**Wooden biped walking robot kit**

**Who it is for**
- A small South Korean maker of teaching kits, selling through school suppliers.
- Pupils build the robot, program it and watch it walk. Dealers want a small box and parts that a teacher can replace.

**What it must do**
- Walk forward on two legs on a flat table, at least 20 mm a step, and turn to either side.
- Each driven leg joint gives 0.18 N·m at stall. The structure takes that torque when a joint is blocked.
- Run at 6 V nominal from batteries sold in any shop, through a 45-minute lesson.

**Size and mass**
- Standing and closed: at most 140 mm high, 120 mm wide and 90 mm deep.
- At most 330 g with batteries.

**What it must take**
- The lessons' controller, an Arduino Nano: 43.2 × 17.8 mm, two rows of 15 pins 15.24 mm apart, USB Mini-B at one end.
- The lessons' distance sensor, an HC-SR04: 45 × 20 mm board, two cans of 16 mm diameter at 26 mm centres, looking forward.

**Use and service**
- Load programs and switch the power with the robot closed.
- Change batteries without tools.
- Replace any motor without breaking a glued joint.
- Build it with ordinary school hand tools and glue.

**Supply and surroundings**
- 500 kits a year.
- Wooden parts ship flat.
- Dry classrooms, at room temperature.

# The design

**What walking asks of the legs**

The robot may weigh 330 g; I aim for 290 g, or 2.8 N. Three cases size it: standing on one foot, tipping over onto that foot, and a joint blocked at 0.18 N·m.

The simplest walker has one motor a leg and soles that overlap under the middle, so that the weight never has to shift. Overlapping soles block each other when the legs turn, and this robot must steer. A knee as well would make six motors. At 0.7 A each they stall at 4.2 A, against 2.8 A for four, and a flat table needs no knee.

I choose two joints a leg: a hip that turns about the vertical and an ankle that rolls sideways. The ankles lean the robot onto one sole, and the hips swing the free side forward.

**Hip spacing and soles**

The hips stand 47 mm apart. Swinging 30° about one of them carries the other forward by 47 × sin 30° = 23.5 mm.

Each sole is 40 × 60 mm and reaches 10 mm inward and 30 mm outward from its ankle. I estimate the centre of mass at 50 mm above the ankle axis. At 22° of lean it lies 23.5 × cos 22° − 50 × sin 22° = 3 mm inside the ankle, well within those 10 mm. The free foot then hangs 47 × sin 22° = 17.6 mm up.

The outward 30 mm is the lever with which the far foot tips the robot, its ankle rolling to 60°. With the hips at 30° and the ankles level, a sole's inner corner stays 2.2 mm short of the centreline, so level feet cannot meet.

**Torque at hip and ankle**

All four joints use one 9 g micro servo of SG90 size, with 0.18 N·m at stall. I allow half of that, 0.09 N·m, as a working load.

- Ankle, standing before the lean: 2.8 N × 23.5 mm = 0.066 N·m. The push that tips the robot is estimated at up to 0.085 N·m, still to be tested. At 330 g it would be 0.085 × 330 / 290 = 0.097 N·m, which is too much.
- Hip, twisting a loaded sole: at a friction of 0.5 and a mean radius of 20 mm, 0.5 × 2.8 N × 20 mm = 0.028 N·m.
- Speed: the quickest ankle move, from 60° to 22° in 0.15 s, is 253° a second. The servo does 500.

**Four AA cells between the hips**

A 9 V block is over the voltage and weak at the 0.8 A that walking draws. Four AA cells give 6 V, and a lesson takes 0.8 A × 0.75 h = 0.6 Ah.

In one layer the cells need 59.3 mm before any holder wall and would have to lie above the servos, which raises the heaviest load. Two over two, the holder is 31 mm wide and drops between the hip servos. That sets the body: 31 mm of holder, two 12 mm servos, 2 mm on either side of the holder and 0.5 mm at each side wall make 60 mm inside.

**One sheet for every wooden piece**

Plywood has plies and voids that vary under small fingers; MDF has neither. Routing leaves round inside corners in nearly 200 small notches and slots. Stamping needs a die for each of 32 shapes, at 500 kits a year. So all 59 wooden pieces are laser-cut from 2.7 mm MDF and ship in their sheets.

The process asks for flat pieces with joints cut in their edges. Fingers are 5.4 mm wide on the cube and 2.7 mm on the legs, less 0.1 mm for glue. The sheet thickness in the drawing is set to each batch.

**A hip that bolts to two layers**

Each hip servo stands shaft down, its gear cover in a keyhole in the floor. Its ears are bolted to the upper of two layers of MDF, and the lower one traps the nuts. Tabs of the battery guides pin both layers to the floor.

The servo's horn is bolted to the leg's top by two M2 screws 16 mm apart. Blocked, each carries 0.18 N·m / 16 mm = 11.3 N, which is 2.1 MPa on the wall of its hole.

**An ankle held at both ends**

A foot hung on the servo shaft alone would bend it by 2.8 N × 18 mm = 0.05 N·m. So a second plate stands in front of the leg and turns on an M3 screw with a 4 mm brass bush, in line with the shaft. With the robot standing straight, the two plates share the weight almost equally.

The axis lies 15 mm above the sole. The leg's lower corners swing on a radius of √(8.9² + 9.5²) = 13.0 mm, so they clear the sole by 2 mm at any roll.

Behind the rear plate a slotted ring keys the horn's arm. Plate and ring are open at the top by 5.3 mm, so the foot goes up over the 4.8 mm shaft before the horn is pushed in. At stall the outer fingers of a plate, 21.6 mm apart, carry 0.18 N·m / 21.6 mm = 8.3 N, or 1.2 MPa.

**A head that is the lid**

Cells, leads and boards all need access. A screwed lid would need a tool, so the whole head hinges at the rear. Its rear wall ends in two tabs, each in a 10.5 mm disc that turns in a 10.8 mm ring of the body's side. The axis lies on the rear face at the split, so the head folds through 180° and lies against the body's back.

Two sprung MDF arms click into the body's front. Each bends 0.9 mm, at an estimated 1.4 N. At the root that is 1.4 N × 31.8 mm / 4.3 mm³ = 10 MPa. A pull estimated at 7 to 14 N lets both go.

**Boards, power and leads**

The expansion board hangs under the head's top with its parts facing down. The Nano's USB socket looks out of a window in the left wall, and the sensor's cans stand 4 mm out of 16.2 mm holes in front.

A resettable fuse sits on the holder's plus tag, followed by a slide switch behind the left wall. A step-up converter and a regulator keep the logic at 5 V when the servos pull the cells down.

Ankle leads leave through a slot in the leg's inner wall, rise through the middle of the floor and run under the holder. The 14 wires to the head rise through two open eyes in the rear corners and cross to the head beside the hinge, with slack for the full swing.

**Building and repairing it**

Hip mounts and servos go on the floor first, then the front and rear walls and the strapped battery. The head is built with its boards inside and set on the body. The body's sides and the hinge discs close the hinge. With the power on, each servo stands at mid-travel while its horn goes on.

Leg and foot are glued as units and then held by screws alone. An ankle servo comes out once the foot and the leg's rear cover are off. For a hip servo the leg comes off too, as its centre screw is reached from inside the leg.

**Check against the brief**

- Height 121.7 mm (limit 140), width 107 mm over the soles (120), depth 77.5 mm from sensor to hinge rings (90): met.
- Mass: 290 g by estimate; to be weighed.
- Step: 23.5 mm by geometry. Walking and turning: to be tested.
- Stall torque 0.18 N·m: met by the servo's rating at 4.8 to 6 V, but not shown on cells pulled lower; the torque there has to be worked out, and tested with the cut-off named below. The blocked joints are low in stress by calculation (2.1 and 1.2 MPa); horns and glue joints are still to be worked out, and the whole to be tested.
- 6 V from shop batteries: met, by 4 × 1.5 V. 45 minutes: to be tested.
- Controller and sensor fit their 15.24 mm rows and 16.2 mm holes; with the head shut, a 10.6 × 8.5 mm USB plug passes the 12 × 10.5 mm window and the switch's knob stands 2.3 mm out: met.
- Batteries without tools: met, but two cells clip in from below, so the strap is undone and the holder lifted out.
- Motors replaced without breaking a glued joint: met for the wood, but missed for the leads, as the hot-melt that tacks them must be peeled off and renewed. Before release, cable ties must take its place. A tie grips only where leads lie along wood, and these rise straight through the guides, 1.8 mm from the holder. A rest for them, their new way and room for the tie's head have to be worked out, and the hold has to be tested.
- School hand tools and glue: met, as the kit holds the board, fuse, holder and switch soldered and wired, and the sensor's lead with its plugs on.
- Flat wooden parts, dry rooms: met, as all are plain 2.7 mm MDF sheet.
- Small box: not shown; the layout of the sheets has to be drawn first.
- 500 a year: laser cutting needs no tooling; cutting time has to be worked out and costed.

Weak spots that stay open:

- The hip servo's own bush takes all the bending of the leg: 2.8 N × 23.5 mm = 0.066 N·m on one foot before the lean, and about 0.18 N·m when a blocked foot stalls its ankle. Whether it bears that has to be worked out, or a bearing added.
- The tipping push leaves little of the 0.09 N·m, and exceeds it at 330 g; mass or the sole's outward 30 mm must then come down.
- A fall can open the head; the slope of the barbs has to be settled by drop tests.
- The servos travel 90° each way with no stop, so a wrong program can knock the feet together; the lessons' code must limit their travel.

The gravest one: four stalled servos draw 2.8 A, between the fuse's 2 A hold and 4 A trip. It guards against shorts, not stalls, and a blocked servo turns 0.7 A × 6 V = 4.2 W into heat within a pupil's reach. Before release each servo needs an electronic cut-off of its own, tested on fresh and on used cells to carry walking and to open at a lasting stall. The level at which it opens has to be worked out: the tipping push draws about 0.7 A × 0.085 / 0.18 = 0.33 A, and a servo stalled with the other three, on half-used cells pulled down to 3.3 V, only about 0.7 A × 3.3 / 6 = 0.39 A.

The model that follows still has the hot-melt, and no cut-offs.

design.py (build123d, millimetres) builds the pieces and their assembly, and ends with product, the parts list, where each made piece names the folder of its shop programs. Its other words: bodies: what moves as one, the first standing still; joins: how the copies of a body hold; joints: a tree, each at 0 in the pose drawn; after: joints that move first; holds_by: the pair that keeps a setting, or hand, or load; flexible: thin and springy; stops: copies that meet at the end of a range; cables: drawn only; order: each copy with the way it comes from, and how far; show: about six seconds of the product at work; in_place: wound, tied or threaded where it sits; limbs: a latch, tab or flap that bends as part of its piece; yearly: how many are made in a year; spec: the ratings, loads, sizes and flows of such a product; drives: what moves each axis; balances: it walks, flies, swims or balances. Part 1 of 2:

FILE: design.py
"""Four-servo walking robot kit in finger-jointed, laser-cut MDF.

The robot looks along -y, and its own left is +x. Cut pieces lie flat in XY, one sheet thick in +Z.
"""

import math

from build123d import *


# Sheet and finger joints
T = 2.7  # thin MDF, a stock size in Korea; set to each batch of sheet, as the laser's kerf is
BOX_FINGER = 2 * T
LEG_FINGER = T
GLUE_PLAY = 0.1  # comes off the width of each finger
RUN_PLAY = 0.3  # between pieces that move past each other, and on the hinge disc's diameter
BORE_PLAY = 0.5  # on the diameter of a bush or shaft in a cut hole

# Fasteners; sizes of heads, nuts and washers to ISO 7045, 4032, 10511 and 7089
M2, M2_HOLE_D, M2_HEAD, M2_WASHER = 2, 2.2, (4, 1.6), (5, 0.3)
M3, M3_HEAD = 3, (5.6, 2.4)
NUT_FLATS, NUT_H, LOCK_NUT_H = 4, 1.6, 2.2  # M2
BOARD_SCREW_L, CENTRE_SCREW_L, BOLT_L, COVER_SCREW_L, PIVOT_L = 4, 6, 8, 14, 8
SPACER_D, BUSH_L = 4, 4  # the foot floats 0.65 each way on its bush, as servos differ in height
M2_KNURL, M3_KNURL, KNURL_RIBS = (3.5, 3.2), (4.6, 4.2), 16  # across the ribs, and the hole that they bite into
INSERT_L, PIVOT_NUT_L, FLANGE_D, FLANGE_T = 2.5, 3.5, 6, 0.8  # the pivot screw tightens on metal alone: bush and flange

# Micro servo, SG90 size; heights from the base of its case
SERVO_L, SERVO_W, SERVO_H = 23, 12, 22.7
SERVO_NOSE = 6.5  # shaft to the near end of the case
EAR_SPAN, EAR_PITCH = 32, 28
EAR_LOW, EAR_HIGH = 16.7, 19.2
COVER_D, COVER_TOP = 11.6, 26.7
BUMP_D, BUMP_AT = 5.5, 6
SPLINE_D, SPLINE_ROOT_D, SPLINE_TEETH, SPLINE_TOP = 4.8, 4.3, 20, 29.8
GEAR_D, GEAR_H = 9, 2.4
LEAD_EXIT = 5
SERVO_TAIL = SERVO_L - SERVO_NOSE
SERVO_MID = SERVO_L / 2 - SERVO_NOSE
EAR_HOLES = (SERVO_MID - EAR_PITCH / 2, SERVO_MID + EAR_PITCH / 2)
SEAT_PLAY = 0.1  # a side, round a bought part in its cut-out

# Servo horns
HUB_D, HORN_H, ARM_T, ARM_TIP_D, SOCKET_DEPTH = 6.9, 4, 1.3, 4, 2.6
HORN_SEAT = SPLINE_TOP - SOCKET_DEPTH
HORN_TOP = HORN_SEAT + HORN_H
ARM_ROOT_W, ARM_HOLE_D = 6, 1
HIP_ARM, HIP_SCREW_AT, HIP_ARM_HOLES = 10.5, 8, (5.5, 10.5)
ANKLE_ARM, ANKLE_ARM_HOLES, ANKLE_ARM_ANGLE = 14, (6, 8, 10, 12, 14), -45

# Foot
SOLE_W, SOLE_L, SOLE_CORNER = 40, 60, 5
PLATE_W, PLATE_H, PLATE_CORNER, PLATE_FINGERS = 29, 25, 15, 5
ANKLE_IN, ANKLE_UP = 10, 15  # the axis, from the foot's inner edge and above the sole
HORN_RING_D = 18
SKIRT_OUT, SKIRT_CORNER, SKIRT_FINGERS = 15, 7, 3  # the horn ring's foot
SHAFT_WAY = SPLINE_D + BORE_PLAY  # through plate and ring: with the horn and the pivot out, the foot drops off the servo's shaft

# The room in the leg; heights from the ankle axis
LEG_W, LEG_D, LEG_UP = 12.4, 25, 27
LEG_TOP_FINGERS, LEG_END_FINGERS, LEG_BOTTOM_FINGERS, SHELF_FINGERS = 4, 2, 3, 2
LEG_FRONT_FINGERS, LEG_FRONT_ROW = 6, 10
LEG_REAR_FINGERS, LEG_REAR_ROW = 4, LEG_UP / 2
LEG_REAR_LOW = 3.2
LEG_DOWN = SERVO_NOSE + RUN_PLAY
BOTTOM_ROW, SHELF_ROW = -3, -1.5
RAIL_W = 2.7  # the lead and a screwdriver pass between the rails
SHELF_GAP = 3  # the lead passes in front of the shelf
SHELF_W = 1.8  # ahead of its lug: the servo's plug tilts up between the shelves and out through the lead slot
EAR_PLATE_H, NUT_LUG = 6, 2
LEAD_SLOT_L, LEAD_SLOT_H, LEAD_SLOT_Y, LEAD_SLOT_UP = 12, 5, -2, 23  # passes a servo plug
DRIVER_HOLE_D = 4.6  # under the hip's centre screw
LEG_REAR_Y = LEG_D / 2 + RUN_PLAY  # its inner face: it bears on the servo, short of its seat
SERVO_BASE_Y = LEG_REAR_Y - SERVO_H
LEAD_GAP = SERVO_BASE_Y + LEG_D / 2 + T + FLANGE_T + BUSH_L - PIVOT_L  # the lead runs up between the servo's base and the pivot screw's tip
EAR_FRONT_Y = SERVO_BASE_Y + EAR_LOW
SPACER_L = SERVO_H - EAR_HIGH
FRONT_PLATE_Y = -LEG_D / 2 - T - FLANGE_T - BUSH_L / 2  # middle of the sheet, which floats on its bush
REAR_PLATE_Y = SERVO_BASE_Y + HORN_TOP - ARM_T - T / 2

# The rooms in body and head, and what is cut in their walls
ROOM, BODY_H, HEAD_H = 60, 35, 30
INNER, OUTER = ROOM / 2, ROOM / 2 + T
LONG_FINGERS, FRONT_FINGERS, REAR_FINGERS = 5, 2, 1
HIP_X = 23.5
RING_R, RING_BORE_R, HINGE_TAB_H = 3 * T, 2 * T, 3
EYE_PITCH, EYE_HOLE_D, EYE_UP = 26, 16.2, HEAD_H / 2
USB_W, USB_H, USB_Y, USB_UP = 12, 10.5, 5, 11.5
SWITCH_HOLE_W, SWITCH_HOLE_H, SWITCH_Y, SWITCH_DOWN = 6, 7, 23.5, 12
CATCH_H, CATCH_DOWN = 2.5, 5
FLOOR_SLOT_W, FLOOR_SLOT_L, FLOOR_SLOT_R = 11, 10, 2  # for both ankle leads
SWITCH_PLATE_H, SWITCH_PLATE_CORNER, SWITCH_STOP_W = 19, 3, 3.4
LEAD_EYE_W, LEAD_EYE_L, LEAD_EYE_R, LEAD_EYE_RIM = 5.4, 9, 1, 2
LEAD_EYE_MOUTH = 2  # the leads are laid in from the front, with their plugs on
LEAD_EYE_X, LEAD_EYE_DOWN = 22, 5
LEAD_EYE_Y = INNER - LEAD_EYE_RIM - LEAD_EYE_L / 2

# Hip servo mounts; places from the middle of the servo's case
MOUNT_END, MOUNT_LEDGE, NUT_NECK = 22, 4, 2
KEY_AT, KEY_W, KEY_LEAD = 19, 7, 0.5  # the holder guide's tab
GUIDE_H, GUIDE_LAND, GUIDE_FLARE, GUIDE_SHOULDER = 9, 2, 3, 2
KEY_ROWS = (KEY_AT, -KEY_AT)
MOUNT_OUT = INNER - RUN_PLAY - HIP_X

# Latch clamp; heights from the split
JAW_L, BOARD_SLOT, POST_R = 2, 1.9, 2.5
LATCH_ROOT, LATCH_KNEE, LATCH_TIP = 27.5, 4, 7.5
LATCH_ROOT_W, LATCH_W, LATCH_TIP_W = 3.1, 2.1, 1.6  # the arm tapers, so that it bends evenly: 1.4 N and 10 MPa at the barb's full stroke
LATCH_ROOT_R, LATCH_ROOM, GUARD_R, BARB_ROOT_R = 4, 5.2, 1, 0.6
BARB, BARB_SLOPE = 0.9, 0.6  # slope of its back: a pull of 7 to 14 N on the head lets both barbs go
LATCH_SWING, GUARD_GAP = 2.5, 1.4  # the arm's tip meets the post, its guard, at 11 MPa: half of what MDF bears
LATCH_CLEAR = 0.6  # off the side walls; the catch holes stand so much further in with the arms
CLAMP_X = INNER - LATCH_CLEAR - T / 2
LATCH_FACE = -INNER + RUN_PLAY
LATCH_BACK = LATCH_FACE + LATCH_W

# Holder stop, the frame between the clamps; heights from the split
STOP_Y, STOP_GAP, STOP_BAR_TOP, STOP_INSIDE = -19.5, 0.5, 4.5, 23
STOP_ROW, STOP_FINGERS = 9, 2
TOE_PLAY, TOE_LAND, TOE_TIP, TOE_LEAD = 0.2, 10, 15, 1.5

# Heights above the ground
ANKLE_Z = T + ANKLE_UP
LEG_TOP_Z = ANKLE_Z + LEG_UP + T
HIP_BASE_Z = LEG_TOP_Z + HORN_TOP
FLOOR_Z = HIP_BASE_Z - EAR_HIGH - 2 * T  # top of the floor, under two layers of servo mount
SPLIT_Z = FLOOR_Z + BODY_H
CEILING_Z = SPLIT_Z + HEAD_H

# Ultrasonic module HC-SR04
CAN_D, CAN_H, CAN_PROUD, CAN_MOUTH_D, CAN_WALL = 16, 12, 4, 12.8, 0.5
MESH_T, MESH_PITCH, MESH_HOLE = 0.2, 1, 0.55
CONE_D, CONE_H = 7, 2
SENSOR_W, SENSOR_H, SENSOR_PINS_DOWN = 45, 20, 8.5

# Expansion board, parts facing down; places as x, y of the robot
PCB_T, BOARD_W, BOARD_L, BOARD_Y, BOARD_R = 1.6, 58, 44, 5.5, 1
PAD_W = 11
BOARD_SCREWS = [(side * (INNER - PAD_W / 2), INNER - PAD_W / 2) for side in (1, -1)]
PITCH, PIN_W, CONTACT_W, PIN_HOLE_D, PIN_TAIL = 2.54, 0.64, 0.6, 1, 3
HEADER_H, HEADER_PIN, STRIP_H, PLUG_H = 2.5, 6, 8.5, 14
XH_PITCH, XH_END, XH_W, XH_H, XH_WALL, XH_FLOOR, XH_PLUG_H = 2.5, 2.45, 5.75, 7, 0.8, 2, 7.5
XH_PIN, WIRE_WAY = 6, 1.5
XH_OFFSET = 0.525  # the shroud's middle, from the row of pins
NANO_L, NANO_W, NANO_PINS, NANO_ROWS = 43.2, 17.8, 15, 6 * PITCH
NANO_AT = (6.2, USB_Y)
SERVO_HEADERS = [(-5.2 + k * 2 * PITCH, 20) for k in (1, 0, 3, 2)]  # left hip, right hip, left ankle, right ankle
BUZZER_AT, SUPPLY_SOCKET, SENSOR_SOCKET = (-14.3, 20.5), (17, 21.5), (16.4, -11)
BOARD_Z = CEILING_Z - T
PARTS_Z = BOARD_Z - PCB_T

# Supply and sound
CELL_D, CELL_L, CELL_PITCH, CELL_PLAY = 14.3, 50.3, 15, 0.25  # IEC LR6
HOLDER_W, HOLDER_L, HOLDER_H, HOLDER_END, HOLDER_MOUTH = 31, 58, 29.5, 1.5, 13.6
STUD_H, TAG_W, TAG_L = 0.7, 2, 1.25
STRAP_W, STRAP_T, STRAP_L = 10, 1, 170
FUSE_D, FUSE_T, FUSE_LEG_D, FUSE_LEG_L, FUSE_PITCH, FUSE_UP = 9, 3, 0.5, 7, 5, 2
SWITCH_L, SWITCH_W, SWITCH_H, SWITCH_PIN, SWITCH_PIN_PITCH = 12.7, 6.7, 6.4, 3.5, 4.7
KNOB_W, KNOB_H, SWITCH_TRAVEL = 3.9, 5, 2.2  # the knob stands 2.3 out of the wall, for a fingertip
BUZZER_D, BUZZER_H, BUZZER_PIN_PITCH = 12, 9.5, 7.6
HOLDER_Z = FLOOR_Z + T + HOLDER_H / 2
HOLDER_SIDE = HOLDER_W / 2 - HIP_X  # from the hip axis
HOLDER_SEAT = HOLDER_SIDE + RUN_PLAY
TAG_Y = (TAG_W - HOLDER_L) / 2
PLUS_TAG_UP, MINUS_TAG_UP = FUSE_UP + FUSE_PITCH / 2, -CELL_PITCH / 2
STRAP_Y = -SERVO_TAIL - SEAT_PLAY + RUN_PLAY + STRAP_W / 2
SWITCH_Z = SPLIT_Z - SWITCH_DOWN
SWITCH_BACK = INNER - SWITCH_H
SWITCH_STOP_Z = SWITCH_Z - SWITCH_PIN_PITCH / 2  # between two of its pins
SWITCH_STOP_TAB = (BOX_FINGER - GLUE_PLAY) / 2 - SWITCH_STOP_W  # from the switch's back

# Servo travel each way from the middle, and the head's swing
SERVO_SWING, HEAD_SWING = 90, 180

ALONG_X, ALONG_Y = 0, 90
ON_BASE = (Align.CENTER, Align.CENTER, Align.MIN)
UNDER_BASE = (Align.CENTER, Align.CENTER, Align.MAX)


# Sketch features


def panel(x0, x1, y0, y1, mode=Mode.ADD):
    with Locations((x0, y0)):
        Rectangle(x1 - x0, y1 - y0, align=Align.MIN, mode=mode)


def fingers(middles, way, count, width, depth=T):
    """Rows of fingers, most of them one sheet deep."""
    with Locations(*middles), Locations(Rot(Z=way)), GridLocations(2 * width, 0, count, 1):
        Rectangle(width - GLUE_PLAY, depth)


def notches(middles, way, count, width):
    """Rows of notches or slots that take the fingers."""
    with Locations(*middles), Locations(Rot(Z=way)), GridLocations(2 * width, 0, count, 1):
        Rectangle(width, T, mode=Mode.SUBTRACT)


def holes(places, diameter):
    with Locations(*places):
        Circle(diameter / 2, mode=Mode.SUBTRACT)


def both_sides(half_width, y):
    """The middles of the two joint strips just outside half_width."""
    return [(side * (half_width + T / 2), y) for side in (1, -1)]


def keyhole(middle, way):
    """Takes a servo's gear cover."""
    with Locations(middle), Locations(Rot(Z=way)):
        Circle(COVER_D / 2 + SEAT_PLAY, mode=Mode.SUBTRACT)
        with Locations((BUMP_AT / 2, 0)):
            SlotCenterToCenter(BUMP_AT, BUMP_D + 2 * SEAT_PLAY, mode=Mode.SUBTRACT)


def box_plate():
    """The square that closes the cube above or below."""
    Rectangle(ROOM, ROOM)
    fingers(both_sides(INNER, 0), ALONG_Y, LONG_FINGERS, BOX_FINGER)
    fingers([(y, x) for x, y in both_sides(INNER, 0)], ALONG_X, LONG_FINGERS, BOX_FINGER)


# Head; heights from the split

HEAD_REAR_ROW = (HEAD_H + RING_R) / 2


def make_head_top():
    with BuildPart() as top:
        with BuildSketch():
            box_plate()
        extrude(amount=T)
    return top.part


def make_head_front():
    with BuildPart() as front:
        with BuildSketch():
            panel(-OUTER, OUTER, 0, HEAD_H + T)
            notches([(0, HEAD_H + T / 2)], ALONG_X, LONG_FINGERS, BOX_FINGER)
            notches(both_sides(INNER, HEAD_H / 2), ALONG_Y, FRONT_FINGERS, BOX_FINGER)
            holes([(side * EYE_PITCH / 2, EYE_UP) for side in (1, -1)], EYE_HOLE_D)
        extrude(amount=T)
    return front.part


def make_head_rear():
    with BuildPart() as rear:
        with BuildSketch():
            panel(-OUTER, OUTER, RING_R + RUN_PLAY, HEAD_H + T)
            panel(-INNER + RUN_PLAY, INNER - RUN_PLAY, 0, HEAD_H)  # swings between the rings
            panel(-OUTER, OUTER, 0, HINGE_TAB_H)
            notches([(0, HEAD_H + T / 2)], ALONG_X, LONG_FINGERS, BOX_FINGER)
            notches(both_sides(INNER, HEAD_REAR_ROW), ALONG_Y, REAR_FINGERS, BOX_FINGER)
        extrude(amount=T)
    return rear.part


def head_side():
    panel(-INNER, INNER, 0, HEAD_H + T)
    notches([(0, HEAD_H + T / 2)], ALONG_X, LONG_FINGERS, BOX_FINGER)
    fingers([(-INNER - T / 2, HEAD_H / 2)], ALONG_Y, FRONT_FINGERS, BOX_FINGER)
    fingers([(INNER + T / 2, HEAD_REAR_ROW)], ALONG_Y, REAR_FINGERS, BOX_FINGER)
    holes([(OUTER, 0)], 2 * (RING_R + RUN_PLAY))


def make_head_right_side():
    with BuildPart() as side:
        with BuildSketch():
            head_side()
        extrude(amount=T)
    return side.part


def make_head_left_side():
    with BuildPart() as side:
        with BuildSketch():
            head_side()
            with Locations((USB_Y, USB_UP)):
                Rectangle(USB_W, USB_H, mode=Mode.SUBTRACT)  # passes a USB Mini-B plug, 10.6 x 8.5
        extrude(amount=T)
    return side.part


def make_hinge_disc():
    with BuildPart() as disc:
        with BuildSketch():
            Circle(RING_BORE_R - RUN_PLAY / 2)
            panel(-T, 0, 0, HINGE_TAB_H, Mode.SUBTRACT)
        extrude(amount=T)
    return disc.part


def make_latch_clamp():
    """Its post sits on the holder stop's tenons and holds a front corner of the board. Its sprung arm, clear of all glue, clicks into the body front"""
    catch = -CATCH_DOWN + CATCH_H / 2
    board_edge = BOARD_Y - BOARD_L / 2
    barb_root, post_foot = (LATCH_FACE, catch + BARB_SLOPE * RUN_PLAY), (board_edge + JAW_L, -LATCH_TIP)
    arm_root, guard_root = (LATCH_ROOT_W - INNER, LATCH_ROOT), (LATCH_ROOT_W + LATCH_ROOM - INNER, LATCH_ROOT)
    with BuildPart() as clamp:
        with BuildSketch() as outline:
            Polygon((-INNER, HEAD_H), barb_root, (-INNER - BARB, catch - BARB_SLOPE * BARB), (LATCH_BACK - LATCH_TIP_W, -LATCH_TIP),
                    (LATCH_BACK, -LATCH_TIP), (LATCH_BACK, LATCH_KNEE), arm_root, guard_root, (LATCH_BACK + GUARD_GAP, -LATCH_TIP),
                    post_foot, (board_edge + JAW_L, HEAD_H), align=None)
            for corner, radius in ((arm_root, LATCH_ROOT_R), (guard_root, GUARD_R), (barb_root, BARB_ROOT_R), (post_foot, POST_R)):
                fillet(outline.vertices().sort_by_distance(corner)[0], radius)
            panel(board_edge - RUN_PLAY, 0, HEAD_H - T - BOARD_SLOT, HEAD_H - T, Mode.SUBTRACT)
            notches([(STOP_Y, STOP_ROW)], ALONG_Y, STOP_FINGERS, BOX_FINGER)
        extrude(amount=T)
    return clamp.part


def make_holder_stop():
    """A frame across the head. Its tenons pass through the latch clamps and butt on the side walls, its toes centre the head
    in the body before the latches get there, and its bar backs up the battery holder's strap"""
    foot = HOLDER_Z + HOLDER_H / 2 + STOP_GAP - SPLIT_Z
    shoulder, toe, toe_top = CLAMP_X - T / 2, INNER - TOE_PLAY, -LATCH_TIP - RUN_PLAY
    with BuildPart() as stop:
        with BuildSketch():
            Polygon((STOP_INSIDE, HEAD_H), (STOP_INSIDE, -TOE_TIP), (toe - TOE_LEAD, -TOE_TIP), (toe, -TOE_LAND), (toe, toe_top),
                    (shoulder, toe_top), (shoulder, HEAD_H), align=None)
            fingers([((shoulder + INNER) / 2, STOP_ROW)], ALONG_Y, STOP_FINGERS, BOX_FINGER, INNER - shoulder)
            mirror(about=Plane.YZ)
            panel(-STOP_INSIDE, STOP_INSIDE, foot, STOP_BAR_TOP)
        extrude(amount=T)
    return stop.part


def make_board_pad():
    """Pushed into a rear corner of the head, whose two walls place it; it has a knurled insert for a board screw"""
    with BuildPart() as pad:
        with BuildSketch():
            Rectangle(PAD_W, PAD_W)
            holes([(0, 0)], M2_KNURL[1])
        extrude(amount=T)
    return pad.part


# Body; heights from the top of the floor

BODY_REAR_ROW = (BODY_H - RING_R) / 2


def make_body_floor():
    with BuildPart() as floor:
        with BuildSketch():
            box_plate()
            for side in (1, -1):
                keyhole((side * HIP_X, 0), -ALONG_Y)
                holes([(side * HIP_X, -at) for at in EAR_HOLES], M2_HOLE_D)  # clear the ear screws' tips
                notches([(side * HIP_X, at - SERVO_MID) for at in KEY_ROWS], ALONG_X, 1, KEY_W)
            notches(both_sides(HOLDER_W / 2, STRAP_Y), ALONG_Y, 1, STRAP_W + 2 * RUN_PLAY)
            RectangleRounded(FLOOR_SLOT_W, FLOOR_SLOT_L, FLOOR_SLOT_R, mode=Mode.SUBTRACT)
        extrude(amount=T)
    return floor.part


def make_body_front():
    with BuildPart() as front:
        with BuildSketch():
            panel(-OUTER, OUTER, -T, BODY_H)
            notches([(0, -T / 2)], ALONG_X, LONG_FINGERS, BOX_FINGER)
            notches(both_sides(INNER, BODY_H / 2), ALONG_Y, FRONT_FINGERS, BOX_FINGER)
            with Locations(*both_sides(CLAMP_X - T / 2, BODY_H - CATCH_DOWN)):
                Rectangle(T + 2 * RUN_PLAY, CATCH_H, mode=Mode.SUBTRACT)
        extrude(amount=T)
    return front.part


def make_body_rear():
    with BuildPart() as rear:
        with BuildSketch():
            panel(-OUTER, OUTER, -T, BODY_H - RING_R)
            panel(-INNER + RUN_PLAY, INNER - RUN_PLAY, 0, BODY_H)  # clears the hinge discs
            notches([(0, -T / 2)], ALONG_X, LONG_FINGERS, BOX_FINGER)
            notches(both_sides(INNER, BODY_REAR_ROW), ALONG_Y, REAR_FINGERS, BOX_FINGER)
            notches([(side * LEAD_EYE_X, BODY_H - LEAD_EYE_DOWN + T / 2) for side in (1, -1)], ALONG_X, 1, BOX_FINGER)  # for the lead guides
            notches([(SWITCH_BACK + SWITCH_STOP_TAB, SWITCH_STOP_Z - FLOOR_Z)], ALONG_X, 1, BOX_FINGER)  # for the switch stop
            notches([(INNER - T / 2, BODY_H - SWITCH_DOWN)], ALONG_Y, 1, LEG_FINGER)  # for the switch plate
        extrude(amount=T)
    return rear.part


def body_side():
    panel(-INNER, INNER, -T, BODY_H)
    notches([(0, -T / 2)], ALONG_X, LONG_FINGERS, BOX_FINGER)
    fingers([(-INNER - T / 2, BODY_H / 2)], ALONG_Y, FRONT_FINGERS, BOX_FINGER)
    fingers([(INNER + T / 2, BODY_REAR_ROW)], ALONG_Y, REAR_FINGERS, BOX_FINGER)
    panel(INNER, OUTER, BODY_H - RING_R, BODY_H)
    with Locations((OUTER, BODY_H)):
        Circle(RING_R)
        Circle(RING_BORE_R, mode=Mode.SUBTRACT)


def make_body_right_side():
    with BuildPart() as side:
        with BuildSketch():
            body_side()
        extrude(amount=T)
    return side.part


def make_body_left_side():
    with BuildPart() as side:
        with BuildSketch():
            body_side()
            with Locations((SWITCH_Y, BODY_H - SWITCH_DOWN)):
                Rectangle(SWITCH_HOLE_W, SWITCH_HOLE_H, mode=Mode.SUBTRACT)
        extrude(amount=T)
    return side.part


def make_lower_servo_mount():
    """It traps both ear nuts, and its ledge carries the battery holder above the ankle leads"""
    pocket, strap_edge = SERVO_L / 2 + SEAT_PLAY, STRAP_Y + SERVO_MID + STRAP_W / 2 + RUN_PLAY
    with BuildPart() as mount:
        with BuildSketch():
            panel(HOLDER_SIDE - MOUNT_LEDGE, MOUNT_OUT, -MOUNT_END, MOUNT_END)
            panel(-SERVO_W / 2 - SEAT_PLAY, MOUNT_OUT, -pocket, pocket, Mode.SUBTRACT)
            panel(HOLDER_SIDE, 0, -pocket, strap_edge, Mode.SUBTRACT)
            with GridLocations(0, EAR_PITCH, 1, 2):
                RegularPolygon((NUT_FLATS + SEAT_PLAY) / 2, 6, major_radius=False, rotation=ALONG_Y, mode=Mode.SUBTRACT)
            Rectangle(NUT_NECK, EAR_PITCH, mode=Mode.SUBTRACT)  # half as wide as a nut; a closed web would burn away
            notches([(0, at) for at in KEY_ROWS], ALONG_X, 1, KEY_W)
        extrude(amount=T)
    return mount.part


def make_upper_servo_mount():
    """One under each ear of a hip servo, which is bolted to it; its inner edge is the battery holder's seat"""
    ear = EAR_PITCH / 2
    with BuildPart() as mount:
        with BuildSketch():
            panel(HOLDER_SEAT, MOUNT_OUT, SERVO_L / 2 + SEAT_PLAY - ear, MOUNT_END - ear)
            holes([(0, 0)], M2_HOLE_D)
            notches([(0, KEY_AT - ear)], ALONG_X, 1, KEY_W)
        extrude(amount=T)
    return mount.part


def make_holder_guide():
    """Its slope leads the battery holder into its seat, and its tab pins both layers of servo mount to the floor"""
    outside, key = KEY_W / 2 + GUIDE_SHOULDER, 3 * T
    with BuildPart() as guide:
        with BuildSketch() as outline:
            Polygon((HOLDER_SEAT, 0), (outside, 0), (outside, GUIDE_H), (HOLDER_SEAT + GUIDE_FLARE, GUIDE_H), (HOLDER_SEAT, GUIDE_LAND), align=None)
            fingers([(0, -key / 2)], ALONG_X, 1, KEY_W, key)
            chamfer(outline.vertices().group_by(Axis.Y)[0], KEY_LEAD)
        extrude(amount=T)
    return guide.part


def make_switch_plate():
    """Frames the switch behind its opening; a finger in the rear wall places it"""
    with BuildPart() as plate:
        with BuildSketch() as outline:
            Rectangle(2 * (INNER - SWITCH_Y), SWITCH_PLATE_H)
            chamfer(outline.vertices(), SWITCH_PLATE_CORNER)  # clears the hinge disc
            fingers([(INNER - SWITCH_Y + T / 2, 0)], ALONG_Y, 1, LEG_FINGER)
            Rectangle(SWITCH_W + 2 * SEAT_PLAY, SWITCH_L + 2 * SEAT_PLAY, mode=Mode.SUBTRACT)
        extrude(amount=T)
    return plate.part


def make_switch_stop():
    """Stands out of the rear wall behind the switch, and takes a push on its knob"""
    wall = INNER - SWITCH_Y
    with BuildPart() as stop:
        with BuildSketch():
            panel(-SWITCH_STOP_W, 0, -SWITCH_W / 2, wall)
            panel(0, SWITCH_H - T - RUN_PLAY, SWITCH_W / 2 + RUN_PLAY, wall)
            fingers([(SWITCH_STOP_TAB, wall + T / 2)], ALONG_X, 1, BOX_FINGER)
        extrude(amount=T)
    return stop.part


def make_lead_guide():
    """An open eye beside the hinge: the leads rise through it, clear of the battery holder and of the closing walls"""
    with BuildPart() as guide:
        with BuildSketch():
            Rectangle(LEAD_EYE_W + 2 * LEAD_EYE_RIM, LEAD_EYE_L + 2 * LEAD_EYE_RIM)
            RectangleRounded(LEAD_EYE_W, LEAD_EYE_L, LEAD_EYE_R, mode=Mode.SUBTRACT)
            panel(-LEAD_EYE_MOUTH / 2, LEAD_EYE_MOUTH / 2, -LEAD_EYE_L / 2 - LEAD_EYE_RIM, 0, Mode.SUBTRACT)
            fingers([(0, INNER - LEAD_EYE_Y + T / 2)], ALONG_X, 1, BOX_FINGER)
        extrude(amount=T)
    return guide.part


# Leg; heights from the ankle axis


def leg_side():
    panel(-LEG_D / 2 - T, LEG_D / 2 + T, -LEG_DOWN - T, LEG_UP + T)
    notches([(0, LEG_UP + T / 2)], ALONG_X, LEG_TOP_FINGERS, LEG_FINGER)
    notches([(BOTTOM_ROW, -LEG_DOWN - T / 2)], ALONG_X, LEG_BOTTOM_FINGERS, LEG_FINGER)
    notches([(SHELF_ROW, SERVO_TAIL + T / 2)], ALONG_X, SHELF_FINGERS, LEG_FINGER)
    notches([(-LEG_D / 2 - T / 2, LEG_FRONT_ROW)], ALONG_Y, LEG_FRONT_FINGERS, LEG_FINGER)
    notches([(LEG_D / 2 + T / 2, LEG_REAR_ROW)], ALONG_Y, LEG_REAR_FINGERS, LEG_FINGER)


def make_leg_outer_side():
    with BuildPart() as side:
        with BuildSketch():
            leg_side()
        extrude(amount=T)
    return side.part


def make_leg_inner_side():
    with BuildPart() as side:
        with BuildSketch():
            leg_side()
            with Locations((LEAD_SLOT_Y, LEAD_SLOT_UP)):
                SlotOverall(LEAD_SLOT_L, LEAD_SLOT_H, mode=Mode.SUBTRACT)
        extrude(amount=T)
    return side.part


def make_leg_front():
    with BuildPart() as front:
        with BuildSketch():
            panel(-LEG_W / 2, LEG_W / 2, -LEG_DOWN - T, LEG_UP + T)
            fingers(both_sides(LEG_W / 2, LEG_FRONT_ROW), ALONG_Y, LEG_FRONT_FINGERS, LEG_FINGER)
            notches([(0, LEG_UP + T / 2)], ALONG_X, LEG_END_FINGERS, LEG_FINGER)
            holes([(0, 0)], M3_KNURL[1])  # for the pivot nut
        extrude(amount=T)
    return front.part


def make_leg_rear():
    """The leg's cover, not glued: it saddles the ankle servo's gear cover, and one screw through the upper ear holds both"""
    with BuildPart() as rear:
        with BuildSketch():
            panel(-LEG_W / 2, LEG_W / 2, LEG_REAR_LOW, LEG_UP + T)
            fingers(both_sides(LEG_W / 2, LEG_REAR_ROW), ALONG_Y, LEG_REAR_FINGERS, LEG_FINGER)
            notches([(0, LEG_UP + T / 2)], ALONG_X, LEG_END_FINGERS, LEG_FINGER)
            keyhole((0, 0), ALONG_Y)
            holes([(0, EAR_HOLES[1])], M2_HOLE_D)
        extrude(amount=T)
    return rear.part


def make_leg_top():
    with BuildPart() as top:
        with BuildSketch():
            Rectangle(LEG_W, LEG_D)
            fingers(both_sides(LEG_W / 2, 0), ALONG_Y, LEG_TOP_FINGERS, LEG_FINGER)
            fingers([(y, x) for x, y in both_sides(LEG_D / 2, 0)], ALONG_X, LEG_END_FINGERS, LEG_FINGER)
            holes([(0, 0)], DRIVER_HOLE_D)
            holes([(0, HIP_SCREW_AT), (0, -HIP_SCREW_AT)], M2_HOLE_D)
        extrude(amount=T)
    return top.part


def rail(front, rear, middle, count):
    """A strip along a side of the leg; the one opposite is turned over."""
    panel(LEG_W / 2 - RAIL_W, LEG_W / 2, front, rear)
    fingers([((LEG_W + T) / 2, middle)], ALONG_Y, count, LEG_FINGER)


def make_leg_bottom():
    """The ankle servo slides in on two of these, with its lead between them"""
    with BuildPart() as bottom:
        with BuildSketch():
            rail(-LEG_D / 2, EAR_FRONT_Y, BOTTOM_ROW, LEG_BOTTOM_FINGERS)
        extrude(amount=T)
    return bottom.part


def make_servo_shelf():
    """Two of these bear on the ankle servo's upper end. Their lugs stop the ear plate and keep the cover nut from turning"""
    rear = EAR_FRONT_Y - T
    with BuildPart() as shelf:
        with BuildSketch():
            rail(-LEG_D / 2 + SHELF_GAP, EAR_FRONT_Y, SHELF_ROW, SHELF_FINGERS)
            panel((NUT_FLATS + SEAT_PLAY) / 2, LEG_W / 2, rear - NUT_LUG, rear)
            panel(0, LEG_W / 2 - SHELF_W, -LEG_D / 2, rear - NUT_LUG, Mode.SUBTRACT)
        extrude(amount=T)
    return shelf.part


def make_ear_plate():
    """Notched over both shelves; the ankle servo's upper ear is screwed against it"""
    with BuildPart() as plate:
        with BuildSketch():
            panel(-LEG_W / 2, LEG_W / 2, SERVO_TAIL, SERVO_TAIL + EAR_PLATE_H)
            notches([(side * (LEG_W - RAIL_W) / 2, SERVO_TAIL + T / 2) for side in (1, -1)], ALONG_X, 1, RAIL_W)
            holes([(0, EAR_HOLES[1])], M2_HOLE_D)
        extrude(amount=T)
    return plate.part


# Foot; X runs outward from the ankle axis, and the right foot's pieces are turned over

PLATE_ROW = PLATE_W / 2 - ANKLE_IN


def ankle_plate():
    left, right, top = -ANKLE_IN, PLATE_W - ANKLE_IN, PLATE_H - ANKLE_UP
    Polygon((left, -ANKLE_UP), (right, -ANKLE_UP), (right, top - PLATE_CORNER), (right - PLATE_CORNER, top), (left, top), align=None)
    fingers([(PLATE_ROW, -ANKLE_UP - T / 2)], ALONG_X, PLATE_FINGERS, LEG_FINGER)


def make_front_ankle_plate():
    with BuildPart() as plate:
        with BuildSketch():
            ankle_plate()
            holes([(0, 0)], SPACER_D + BORE_PLAY)  # turns on the pivot bush
        extrude(amount=T)
    return plate.part


def hub_seat():
    """Takes the horn's hub, and lets the bare shaft in from above"""
    holes([(0, 0)], HUB_D + 2 * SEAT_PLAY)
    panel(-SHAFT_WAY / 2, SHAFT_WAY / 2, 0, PLATE_H, Mode.SUBTRACT)


def make_rear_ankle_plate():
    with BuildPart() as plate:
        with BuildSketch():
            ankle_plate()
            hub_seat()
        extrude(amount=T)
    return plate.part


def horn_arm(length, play=0, mode=Mode.ADD):
    root, tip = ARM_ROOT_W / 2 + play, ARM_TIP_D / 2 + play
    Polygon((0, -root), (length, -tip), (length, tip), (0, root), align=None, mode=mode)
    with Locations((length, 0)):
        Circle(tip, mode=mode)


def make_horn_ring():
    """Behind the rear ankle plate. Its skirt stands in the sole by fingers, which centre and clock it, and its slot keys the horn's arm"""
    radius = HORN_RING_D / 2
    with BuildPart() as ring:
        with BuildSketch():
            Circle(radius)
            Polygon((-radius, 0), (-radius, -ANKLE_UP), (SKIRT_OUT, -ANKLE_UP), (SKIRT_OUT, -SKIRT_CORNER), (SKIRT_OUT - SKIRT_CORNER, 0), align=None)
            fingers([(PLATE_ROW, -ANKLE_UP - T / 2)], ALONG_X, SKIRT_FINGERS, LEG_FINGER)
            hub_seat()
            with Locations(Rot(Z=ANKLE_ARM_ANGLE)):
                horn_arm(ANKLE_ARM, SEAT_PLAY / 2, Mode.SUBTRACT)
        extrude(amount=T)
    return ring.part


def make_sole():
    half_span = (REAR_PLATE_Y - FRONT_PLATE_Y) / 2
    with BuildPart() as sole:
        with BuildSketch() as outline:
            panel(-ANKLE_IN, SOLE_W - ANKLE_IN, -SOLE_L / 2, SOLE_L / 2)
            chamfer(outline.vertices(), SOLE_CORNER)
            notches([(PLATE_ROW, half_span), (PLATE_ROW, -half_span)], ALONG_X, PLATE_FINGERS, LEG_FINGER)
            notches([(PLATE_ROW, half_span + T)], ALONG_X, SKIRT_FINGERS, LEG_FINGER)  # for the horn ring
        extrude(amount=T)
    return sole.part


# Expansion board


def row(middle, count, pitch, way):
    """The pins of a connector, from its lowest x or y upward."""
    steps = [(k - (count - 1) / 2) * pitch for k in range(count)]
    return [(middle[0] + s, middle[1]) if way == ALONG_X else (middle[0], middle[1] + s) for s in steps]


NANO_STRIPS = [(NANO_AT[0], NANO_AT[1] + side * NANO_ROWS / 2) for side in (1, -1)]


def make_expansion_board():
    pins = [*(p for at in NANO_STRIPS for p in row(at, NANO_PINS, PITCH, ALONG_X)),
            *(p for at in SERVO_HEADERS for p in row(at, 3, PITCH, ALONG_Y)),
            *row(BUZZER_AT, 2, BUZZER_PIN_PITCH, ALONG_Y), *row(SUPPLY_SOCKET, 2, XH_PITCH, ALONG_X), *row(SENSOR_SOCKET, 4, XH_PITCH, ALONG_X)]
    with BuildPart() as board:
        with BuildSketch():
            with Locations((0, -BOARD_Y)):
                RectangleRounded(BOARD_W, BOARD_L, BOARD_R)
            holes([(x, -y) for x, y in BOARD_SCREWS], M2_HOLE_D)
            holes([(x, -y) for x, y in pins], PIN_HOLE_D)
        extrude(amount=PCB_T)
    return board.part


# Bought parts


def serration(tip_d, root_d, teeth):
    return [tuple(Vector((root_d if k % 2 else tip_d) / 2, 0).rotate(Axis.Z, k * 180 / teeth))[:2] for k in range(2 * teeth)]


SPLINE = serration(SPLINE_D, SPLINE_ROOT_D, SPLINE_TEETH)


def make_servo_case():
    with BuildPart() as case:
        with Locations((SERVO_MID, 0, 0)):
            Box(SERVO_L, SERVO_W, SERVO_H, align=ON_BASE)
        fillet(case.edges().filter_by(Axis.Z), 0.8)
        with BuildSketch(Plane.XY.offset(EAR_LOW)):
            with Locations((SERVO_MID, 0)):
                RectangleRounded(EAR_SPAN, SERVO_W, 0.8)
            holes([(at, 0) for at in EAR_HOLES], M2_HOLE_D)
        extrude(amount=EAR_HIGH - EAR_LOW)
        with BuildSketch(Plane.XY.offset(SERVO_H)):
            Circle(COVER_D / 2)
            with Locations((BUMP_AT / 2, 0)):
                SlotCenterToCenter(BUMP_AT, BUMP_D)
        extrude(amount=COVER_TOP - SERVO_H)
        with Locations((0, 0, SERVO_H)):
            Cylinder(GEAR_D / 2 + 2 * SEAT_PLAY, GEAR_H + SEAT_PLAY, mode=Mode.SUBTRACT)
            Cylinder((SPLINE_D + SEAT_PLAY) / 2, COVER_TOP, align=ON_BASE, mode=Mode.SUBTRACT)
    return case.part


def make_servo_output():
    with BuildPart() as output:
        with Locations((0, 0, SERVO_H)):
            Cylinder(GEAR_D / 2, GEAR_H)
            Cylinder(SPLINE_D / 2, HORN_SEAT - SERVO_H, align=ON_BASE)
        with BuildSketch(Plane.XY.offset(HORN_SEAT)):
            Polygon(*SPLINE, align=None)
        extrude(amount=SOCKET_DEPTH)
        with Locations((0, 0, SPLINE_TOP)):
            Hole(M2 / 2, CENTRE_SCREW_L)
    return output.part


def horn(ways, length, arm_holes, screw_holes=()):
    with BuildPart() as part:
        Cylinder(HUB_D / 2, HORN_H, align=ON_BASE)
        with BuildSketch(Plane.XY.offset(HORN_H - ARM_T)):
            for way in ways:
                with Locations(Rot(Z=way)):
                    horn_arm(length)
                    holes([(at, 0) for at in arm_holes], ARM_HOLE_D)
                    for at in screw_holes:
                        holes([(at, 0)], M2_HOLE_D)
        extrude(amount=ARM_T)
        with BuildSketch():
            Polygon(*SPLINE, align=None)
        extrude(amount=SOCKET_DEPTH, mode=Mode.SUBTRACT)
        Hole(M2_HOLE_D / 2)
    return part.part


def make_hip_horn():
    """The servo's own horn: the builder snips its arms short and opens two of its holes"""
    return horn((0, 180), HIP_ARM, HIP_ARM_HOLES, [HIP_SCREW_AT])


def make_ankle_horn():
    return horn((0,), ANKLE_ARM, ANKLE_ARM_HOLES)


def make_screw(d, length, head):
    """Pan head with a cross recess."""
    head_d, head_h = head
    with BuildPart() as screw:
        Cylinder(head_d / 2, head_h, align=ON_BASE)
        fillet(screw.edges().sort_by(Axis.Z)[-1], 0.6 * head_h)
        Cylinder(d / 2, length, align=UNDER_BASE)
        with Locations((0, 0, head_h)), PolarLocations(0, 2, angular_range=180):
            Box(head_d / 2, d / 4, head_h / 2, align=UNDER_BASE, mode=Mode.SUBTRACT)
    return screw.part


def make_nut(height):
    """M2; what stands above the hexagon is a lock nut's collar."""
    with BuildPart() as nut:
        with BuildSketch():
            RegularPolygon(NUT_FLATS / 2, 6, major_radius=False)
        extrude(amount=NUT_H)
        Cylinder(NUT_FLATS / 2 - SEAT_PLAY, height, align=ON_BASE)
        Hole(M2 / 2)
    return nut.part


def make_sleeve(bore, outside, length):
    """A washer, bush or spacer."""
    with BuildPart() as sleeve:
        Cylinder(outside / 2, length, align=ON_BASE)
        Hole(bore / 2)
    return sleeve.part


def make_insert(d, knurl, length, flange=0):
    """A knurled nut to press into wood."""
    with BuildPart() as insert:
        with BuildSketch():
            Polygon(*serration(*knurl, KNURL_RIBS), align=None)
        extrude(amount=flange - length)
        if flange:
            Cylinder(FLANGE_D / 2, flange, align=ON_BASE)
        Hole(d / 2)
    return insert.part


def pins(count, pitch, z0, z1):
    """A row of square pins along X."""
    with Locations((0, 0, z0)), GridLocations(pitch, 0, count, 1):
        Box(PIN_W, PIN_W, z1 - z0, align=ON_BASE)


def contacts(count, pitch, z0, z1):
    """A row of sockets that pinch such pins."""
    with Locations((0, 0, z0)), GridLocations(pitch, 0, count, 1):
        Box(CONTACT_W, CONTACT_W, z1 - z0, align=ON_BASE, mode=Mode.SUBTRACT)


def wire_ways(count, pitch, z0, z1):
    """Where the wires come in to be crimped to the contacts."""
    with Locations((0, 0, z0)), GridLocations(pitch, 0, count, 1):
        Box(WIRE_WAY, WIRE_WAY, z1 - z0, align=ON_BASE, mode=Mode.SUBTRACT)


def make_sensor_board():
    """Its front face is z = 0. The builder bends its four angled pins straight back"""
    with BuildPart() as board:
        Box(SENSOR_W, SENSOR_H, PCB_T, align=UNDER_BASE)
        with GridLocations(SENSOR_W - 3.5, SENSOR_H - 3.5, 2, 2):
            Hole(0.9)
        with BuildSketch():
            with Locations((0, SENSOR_H / 2 - 2.5)):
                SlotOverall(10, 3.6)  # crystal
        extrude(amount=3.5)
        with Locations((0, 0, -PCB_T)):
            with GridLocations(15, 0, 3, 1):
                Box(4, 9, 1.5, align=UNDER_BASE)  # chips
            with Locations((0, -SENSOR_PINS_DOWN, 0)):
                Box(4 * PITCH, PITCH, HEADER_H, align=UNDER_BASE)
                pins(4, PITCH, -HEADER_H - HEADER_PIN, 0)
    return board.part


def make_sensor_can():
    """An aluminium cup with a rolled-in rim, and the transducer's cone inside."""
    with BuildPart() as can:
        Cylinder(CAN_D / 2, CAN_H, align=ON_BASE)
        fillet(can.edges().sort_by(Axis.Z)[-1], CAN_WALL)
        with Locations((0, 0, CAN_H)):
            Hole(CAN_MOUTH_D / 2, CAN_H / 2)
        with Locations((0, 0, CAN_H / 2)):
            Cone(1, CONE_D / 2, CONE_H, align=ON_BASE)
        with Locations((0, 0, CAN_H / 2 + CAN_WALL)):
            Cone(0.7, CONE_D / 2 - 0.3, CONE_H - CAN_WALL, align=ON_BASE, mode=Mode.SUBTRACT)
    return can.part


def make_sensor_screen():
    """A black sleeve that lines the can, closed by wire mesh."""
    radius, height = CAN_MOUTH_D / 2, CAN_H / 2 - CAN_WALL
    count = int(CAN_MOUTH_D / MESH_PITCH)
    grid = [place.position for place in GridLocations(MESH_PITCH, MESH_PITCH, count, count)]
    with BuildPart() as screen:
        Cylinder(radius, height, align=ON_BASE)
        with Locations((0, 0, CAN_WALL)):
            Cylinder(radius - MESH_T, height - CAN_WALL - MESH_T, align=ON_BASE, mode=Mode.SUBTRACT)
        Cylinder(CONE_D / 2 + 2 * SEAT_PLAY, CAN_WALL, align=ON_BASE, mode=Mode.SUBTRACT)
        with BuildSketch(Plane.XY.offset(height)):
            with Locations(*[p for p in grid if p.length < radius - MESH_T - MESH_HOLE]):
                Rectangle(MESH_HOLE, MESH_HOLE)
        extrude(amount=-MESH_T, mode=Mode.SUBTRACT)
    return screen.part


def make_controller():
    """Arduino Nano; its pin strips stand on z = 0, and its USB socket looks along +X."""
    top = HEADER_H + PCB_T
    with BuildPart() as nano:
        with Locations((0, 0, HEADER_H)):
            Box(NANO_L, NANO_W, PCB_T, align=ON_BASE)
        with GridLocations(0, NANO_ROWS, 1, 2):
            Box(NANO_PINS * PITCH, PITCH, HEADER_H, align=ON_BASE)
            pins(NANO_PINS, PITCH, -HEADER_PIN, top + 1)
        with Locations((NANO_L / 2 - 3, 0, top)):
            Box(9, 7.7, 4, align=ON_BASE)  # USB Mini-B receptacle
        with Locations((NANO_L / 2 - 1.5, 0, top + 2)):
            Box(6, 6.9, 3.1, mode=Mode.SUBTRACT)
        with Locations((4, 0, top)):
            Box(7, 7, 1.2, rotation=(0, 0, 45), align=ON_BASE)  # ATmega328P
        with Locations((-6, 0, top)):
            Box(3.5, 6, 2, align=ON_BASE)  # reset button
    return nano.part


def make_socket_strip():
    with BuildPart() as strip:
        Box(NANO_PINS * PITCH, PITCH, STRIP_H, align=ON_BASE)
        pins(NANO_PINS, PITCH, -PIN_TAIL, 0)
        contacts(NANO_PINS, PITCH, STRIP_H - HEADER_PIN - 0.5, STRIP_H)
    return strip.part


def make_pin_header(count):
    """Brass pins in a plastic strip, drawn as one piece like the other connectors"""
    with BuildPart() as header:
        Box(count * PITCH, PITCH, HEADER_H, align=ON_BASE)
        pins(count, PITCH, -PIN_TAIL, HEADER_H + HEADER_PIN)
    return header.part


def make_pin_plug(count):
    """Not keyed: two bevelled edges mark which way round it goes."""
    with BuildPart() as plug:
        Box(count * PITCH, PITCH, PLUG_H, align=ON_BASE)
        chamfer(plug.edges().filter_by(Axis.Z).group_by(Axis.Y)[0], 0.6)
        contacts(count, PITCH, 0, HEADER_PIN)
        wire_ways(count, PITCH, HEADER_PIN, PLUG_H)
    return plug.part


def xh_plug_outline(count):
    """The plug's body and its two keys."""
    with Locations((0, -XH_OFFSET)):
        Rectangle((count - 1) * XH_PITCH + 2 * (XH_END - XH_WALL), XH_W - 2 * XH_WALL)
    with Locations((0, -XH_OFFSET + (XH_W - XH_WALL) / 2)), GridLocations((count - 1) * XH_PITCH, 0, 2, 1):
        Rectangle(1, XH_WALL)


def make_xh_socket(count):
    with BuildPart() as socket:
        with Locations((0, -XH_OFFSET, 0)):
            Box((count - 1) * XH_PITCH + 2 * XH_END, XH_W, XH_H, align=ON_BASE)
        with BuildSketch(Plane.XY.offset(XH_FLOOR)):
            xh_plug_outline(count)
        extrude(amount=XH_H, mode=Mode.SUBTRACT)
        pins(count, XH_PITCH, -PIN_TAIL, XH_PIN)
    return socket.part


def make_xh_plug(count):
    with BuildPart() as plug:
        with BuildSketch():
            xh_plug_outline(count)
        extrude(amount=XH_PLUG_H)
        contacts(count, XH_PITCH, 0, XH_PIN - XH_FLOOR)
        wire_ways(count, XH_PITCH, XH_PIN - XH_FLOOR, XH_PLUG_H)
    return plug.part


# Each cell's place in the holder, with its plus end along Z; neighbours lie head to tail
CELL_PLACES = [Pos(across * CELL_PITCH / 2, 0, up * CELL_PITCH / 2) * Rot(90 * across * up, 0, 0) * Pos(0, 0, HOLDER_L / 2 - HOLDER_END - STUD_H - CELL_L)
               for up in (1, -1) for across in (1, -1)]


def make_battery_holder():
    """Two cells clip in from above and two from below."""
    bay = HOLDER_L - 2 * HOLDER_END
    with BuildPart() as holder:
        Box(HOLDER_W, HOLDER_L, HOLDER_H)
        with BuildSketch(Plane.XZ):
            with GridLocations(CELL_PITCH, CELL_PITCH, 2, 2):
                Circle(CELL_D / 2 + CELL_PLAY)
            with GridLocations(CELL_PITCH, HOLDER_H, 2, 2):
                Rectangle(HOLDER_MOUTH, CELL_D)
        extrude(amount=bay / 2, both=True, mode=Mode.SUBTRACT)
        with Locations(*CELL_PLACES):
            Cone(4, 2.5, bay - CELL_L - STUD_H, align=UNDER_BASE)  # a coil spring, pressed by the cell
            with Locations((0, 0, CELL_L)):
                Cylinder(2.5, STUD_H, align=ON_BASE)
        with Locations(*[((HOLDER_W + TAG_L) / 2, TAG_Y, up) for up in (PLUS_TAG_UP, MINUS_TAG_UP)]):
            Box(TAG_L, TAG_W, TAG_W)  # solder tags
    return holder.part


def make_fuse():
    """A disc with two legs along -Y."""
    with BuildPart() as fuse:
        Cylinder(FUSE_D / 2, FUSE_T, align=ON_BASE)
        fillet(fuse.edges().filter_by(GeomType.CIRCLE), 1)
        with BuildSketch(Plane.XZ):
            with Locations((0, FUSE_T / 2)), GridLocations(FUSE_PITCH, 0, 2, 1):
                Circle(FUSE_LEG_D / 2)
        extrude(amount=FUSE_LEG_L)
    return fuse.part


def make_holder_strap():
    """As it lies round the holder and under the floor, with its ends lapped on top."""
    height = HOLDER_H + 2 * T
    with BuildPart() as strap:
        with BuildSketch():
            with Locations((0, (height + STRAP_T) / 2)):
                RectangleRounded(HOLDER_W + 2 * STRAP_T, height + 3 * STRAP_T, STRAP_T)
            panel(-HOLDER_W / 2, HOLDER_W / 2, 0, height, Mode.SUBTRACT)
        extrude(amount=STRAP_W / 2, both=True)
    return strap.part


def make_cell():
    with BuildPart() as cell:
        Cylinder(CELL_D / 2, CELL_L - 1.2, align=ON_BASE)
        chamfer(cell.edges().filter_by(GeomType.CIRCLE), 0.4)
        Cylinder(2.5, CELL_L, align=ON_BASE)
    return cell.part


def make_switch_body():
    """Its face is z = 0, and the knob slides along Y."""
    with BuildPart() as body:
        Box(SWITCH_W, SWITCH_L, SWITCH_H, align=UNDER_BASE)
        Box(KNOB_W + SEAT_PLAY, KNOB_W + SWITCH_TRAVEL, 0.5, align=UNDER_BASE, mode=Mode.SUBTRACT)
        with Locations((0, 0, -0.5)):
            Box(SWITCH_W - 1, SWITCH_L - 1, 2, align=UNDER_BASE, mode=Mode.SUBTRACT)
        with Locations((0, 0, -SWITCH_H)), GridLocations(0, SWITCH_PIN_PITCH, 1, 3):
            Box(1.3, 0.8, SWITCH_PIN, align=UNDER_BASE)
    return body.part

def make_switch_slider():
    with BuildPart() as slider:
        with Locations((0, 0, -0.5)):
            Box(SWITCH_W - 1 - SEAT_PLAY, SWITCH_L - 1.5 - SWITCH_TRAVEL, 2, align=UNDER_BASE)
            Box(KNOB_W, KNOB_W, KNOB_H + 0.5, align=ON_BASE)
    return slider.part


def make_buzzer():
    with BuildPart() as buzzer:
        Cylinder(BUZZER_D / 2, BUZZER_H, align=ON_BASE)
        with Locations((0, 0, BUZZER_H)):
            Hole(1, 2)
        with GridLocations(0, BUZZER_PIN_PITCH, 1, 2):
            Cylinder(0.3, PIN_TAIL, align=UNDER_BASE)
    return buzzer.part


# Places

SIDES = (1, -1)  # left, right
FLIP = Rot(180, 0, 0)


def across(y, z, x=0):
    """A panel that faces front and back, with the middle of its sheet at y."""
    return Pos(x, y + T / 2, z) * Plane.XZ.location


def lengthwise(x, z, y=0):
    """A panel that faces left and right, with the middle of its sheet at x."""
    return Pos(x - T / 2, y, z) * Plane.YZ.location


def outward(side):
    """Turns a flat piece over for the right side."""
    return Pos() if side > 0 else Pos(0, 0, T) * Rot(0, 180, 0)


def mount_pad(side, end):
    """Turned over for the right side, and again for the front ear."""
    return Pos(side * HIP_X, end * EAR_PITCH / 2 - SERVO_MID, FLOOR_Z + T) * outward(side) * (Pos() if end > 0 else Pos(0, 0, T) * FLIP)


def hip(side):
    return Plane((side * HIP_X, 0, HIP_BASE_Z), x_dir=(0, -1, 0), z_dir=(0, 0, -1)).location


def ankle(side):
    return Plane((side * HIP_X, SERVO_BASE_Y, ANKLE_Z), x_dir=(0, 0, 1), z_dir=(0, 1, 0)).location


def ankle_arm(side):
    return ankle(side) * Rot(Z=side * (90 - ANKLE_ARM_ANGLE))


def pivot(side, ahead):
    """On the ankle axis, so far ahead of the leg's front face."""
    return Plane((side * HIP_X, -LEG_D / 2 - T - ahead, ANKLE_Z), x_dir=(0, 0, 1), z_dir=(0, -1, 0)).location


def on_board(place, height=0, way=ALONG_X):
    return Pos(*place, PARTS_Z - height) * FLIP * Rot(Z=way)


WALL = INNER + T / 2
SENSOR_Y = -OUTER - CAN_PROUD + CAN_H
SENSOR = Pos(0, SENSOR_Y, SPLIT_Z + EYE_UP) * Plane.XZ.location
SWITCH = Pos(INNER, SWITCH_Y, SWITCH_Z) * Plane.YZ.location
FUSE = Plane((HOLDER_W / 2, FUSE_LEG_L - HOLDER_L / 2, HOLDER_Z + FUSE_UP), x_dir=(0, 0, -1), z_dir=(1, 0, 0)).location

if __name__ == "__main__":
    disc, clamp, pad = make_hinge_disc(), make_latch_clamp(), make_board_pad()
    lower_mount, upper_mount, holder_guide, lead_guide = make_lower_servo_mount(), make_upper_servo_mount(), make_holder_guide(), make_lead_guide()
    outer_side, inner_side, leg_front, leg_rear = make_leg_outer_side(), make_leg_inner_side(), make_leg_front(), make_leg_rear()
    leg_top, leg_bottom, shelf, ear_plate = make_leg_top(), make_leg_bottom(), make_servo_shelf(), make_ear_plate()
    front_plate, rear_plate, horn_ring, sole = make_front_ankle_plate(), make_rear_ankle_plate(), make_horn_ring(), make_sole()
    case, output, hip_horn, ankle_horn = make_servo_case(), make_servo_output(), make_hip_horn(), make_ankle_horn()
    board_screw, centre_screw, bolt, cover_screw = (make_screw(M2, length, M2_HEAD) for length in (BOARD_SCREW_L, CENTRE_SCREW_L, BOLT_L, COVER_SCREW_L))
    nut, lock_nut, spacer, cell = make_nut(NUT_H), make_nut(LOCK_NUT_H), make_sleeve(M2_HOLE_D, SPACER_D, SPACER_L), make_cell()
    board_insert, board_washer = make_insert(M2, M2_KNURL, INSERT_L), make_sleeve(M2_HOLE_D, *M2_WASHER)
    pivot_screw, pivot_nut = make_screw(M3, PIVOT_L, M3_HEAD), make_insert(M3, M3_KNURL, PIVOT_NUT_L, FLANGE_T)
    pivot_bush = make_sleeve(M3 + SEAT_PLAY, SPACER_D, BUSH_L)
    can, screen, strip, servo_header, servo_plug = make_sensor_can(), make_sensor_screen(), make_socket_strip(), make_pin_header(3), make_pin_plug(3)
    servos = [hip(1), hip(-1), ankle(1), ankle(-1)]

    assembly = Compound(children=[
        Pos(0, 0, FLOOR_Z - T) * make_body_floor(),  # Body floor-1
        across(-WALL, FLOOR_Z) * make_body_front(),  # Body front-1
        across(WALL, FLOOR_Z) * make_body_rear(),  # Body rear-1
        lengthwise(WALL, FLOOR_Z) * make_body_left_side(),  # Body left side-1
        lengthwise(-WALL, FLOOR_Z) * make_body_right_side(),  # Body right side-1
        *[Pos(s * HIP_X, -SERVO_MID, FLOOR_Z) * outward(s) * lower_mount for s in SIDES],  # Lower servo mount
        *[mount_pad(s, end) * upper_mount for s in SIDES for end in (1, -1)],  # Upper servo mount
        *[across(at - SERVO_MID, FLOOR_Z + 2 * T, s * HIP_X) * outward(s) * holder_guide for s in SIDES for at in KEY_ROWS],  # Holder guide
        *[Pos(s * LEAD_EYE_X, LEAD_EYE_Y, SPLIT_Z - LEAD_EYE_DOWN) * lead_guide for s in SIDES],  # Lead guide
        lengthwise(WALL - T, SWITCH_Z, SWITCH_Y) * make_switch_plate(),  # Switch plate-1
        Pos(SWITCH_BACK, SWITCH_Y, SWITCH_STOP_Z - T / 2) * make_switch_stop(),  # Switch stop-1
        SWITCH * make_switch_body(),  # Switch body-1
        SWITCH * Pos(0, -SWITCH_TRAVEL / 2, 0) * make_switch_slider(),  # Switch slider-1
        Pos(0, 0, HOLDER_Z) * make_battery_holder(),  # Battery holder-1
        *[Pos(0, 0, HOLDER_Z) * place * cell for place in CELL_PLACES],  # Cell
        FUSE * make_fuse(),  # Fuse-1
        Pos(0, STRAP_Y, FLOOR_Z - T) * Plane.XZ.location * make_holder_strap(),  # Holder strap-1
        Pos(0, 0, CEILING_Z) * make_head_top(),  # Head top-1
        across(-WALL, SPLIT_Z) * make_head_front(),  # Head front-1
        across(WALL, SPLIT_Z) * make_head_rear(),  # Head rear-1
        lengthwise(WALL, SPLIT_Z) * make_head_left_side(),  # Head left side-1
        lengthwise(-WALL, SPLIT_Z) * make_head_right_side(),  # Head right side-1
        *[lengthwise(s * WALL, SPLIT_Z, OUTER) * disc for s in SIDES],  # Hinge disc
        *[lengthwise(s * CLAMP_X, SPLIT_Z) * clamp for s in SIDES],  # Latch clamp
        across(STOP_Y, SPLIT_Z) * make_holder_stop(),  # Holder stop-1
        *[Pos(*at, BOARD_Z) * pad for at in BOARD_SCREWS],  # Board pad
        *[on_board(at, -PCB_T) * board_insert for at in BOARD_SCREWS],  # Board insert
        on_board((0, 0), -PCB_T) * make_expansion_board(),  # Expansion board-1
        *[on_board(at) * board_washer for at in BOARD_SCREWS],  # Board washer
        *[on_board(at, M2_WASHER[1]) * board_screw for at in BOARD_SCREWS],  # Board screw
        *[on_board(at) * strip for at in NANO_STRIPS],  # Socket strip
        on_board(NANO_AT, STRIP_H) * make_controller(),  # Controller-1
        *[on_board(at, 0, ALONG_Y) * servo_header for at in SERVO_HEADERS],  # Servo header
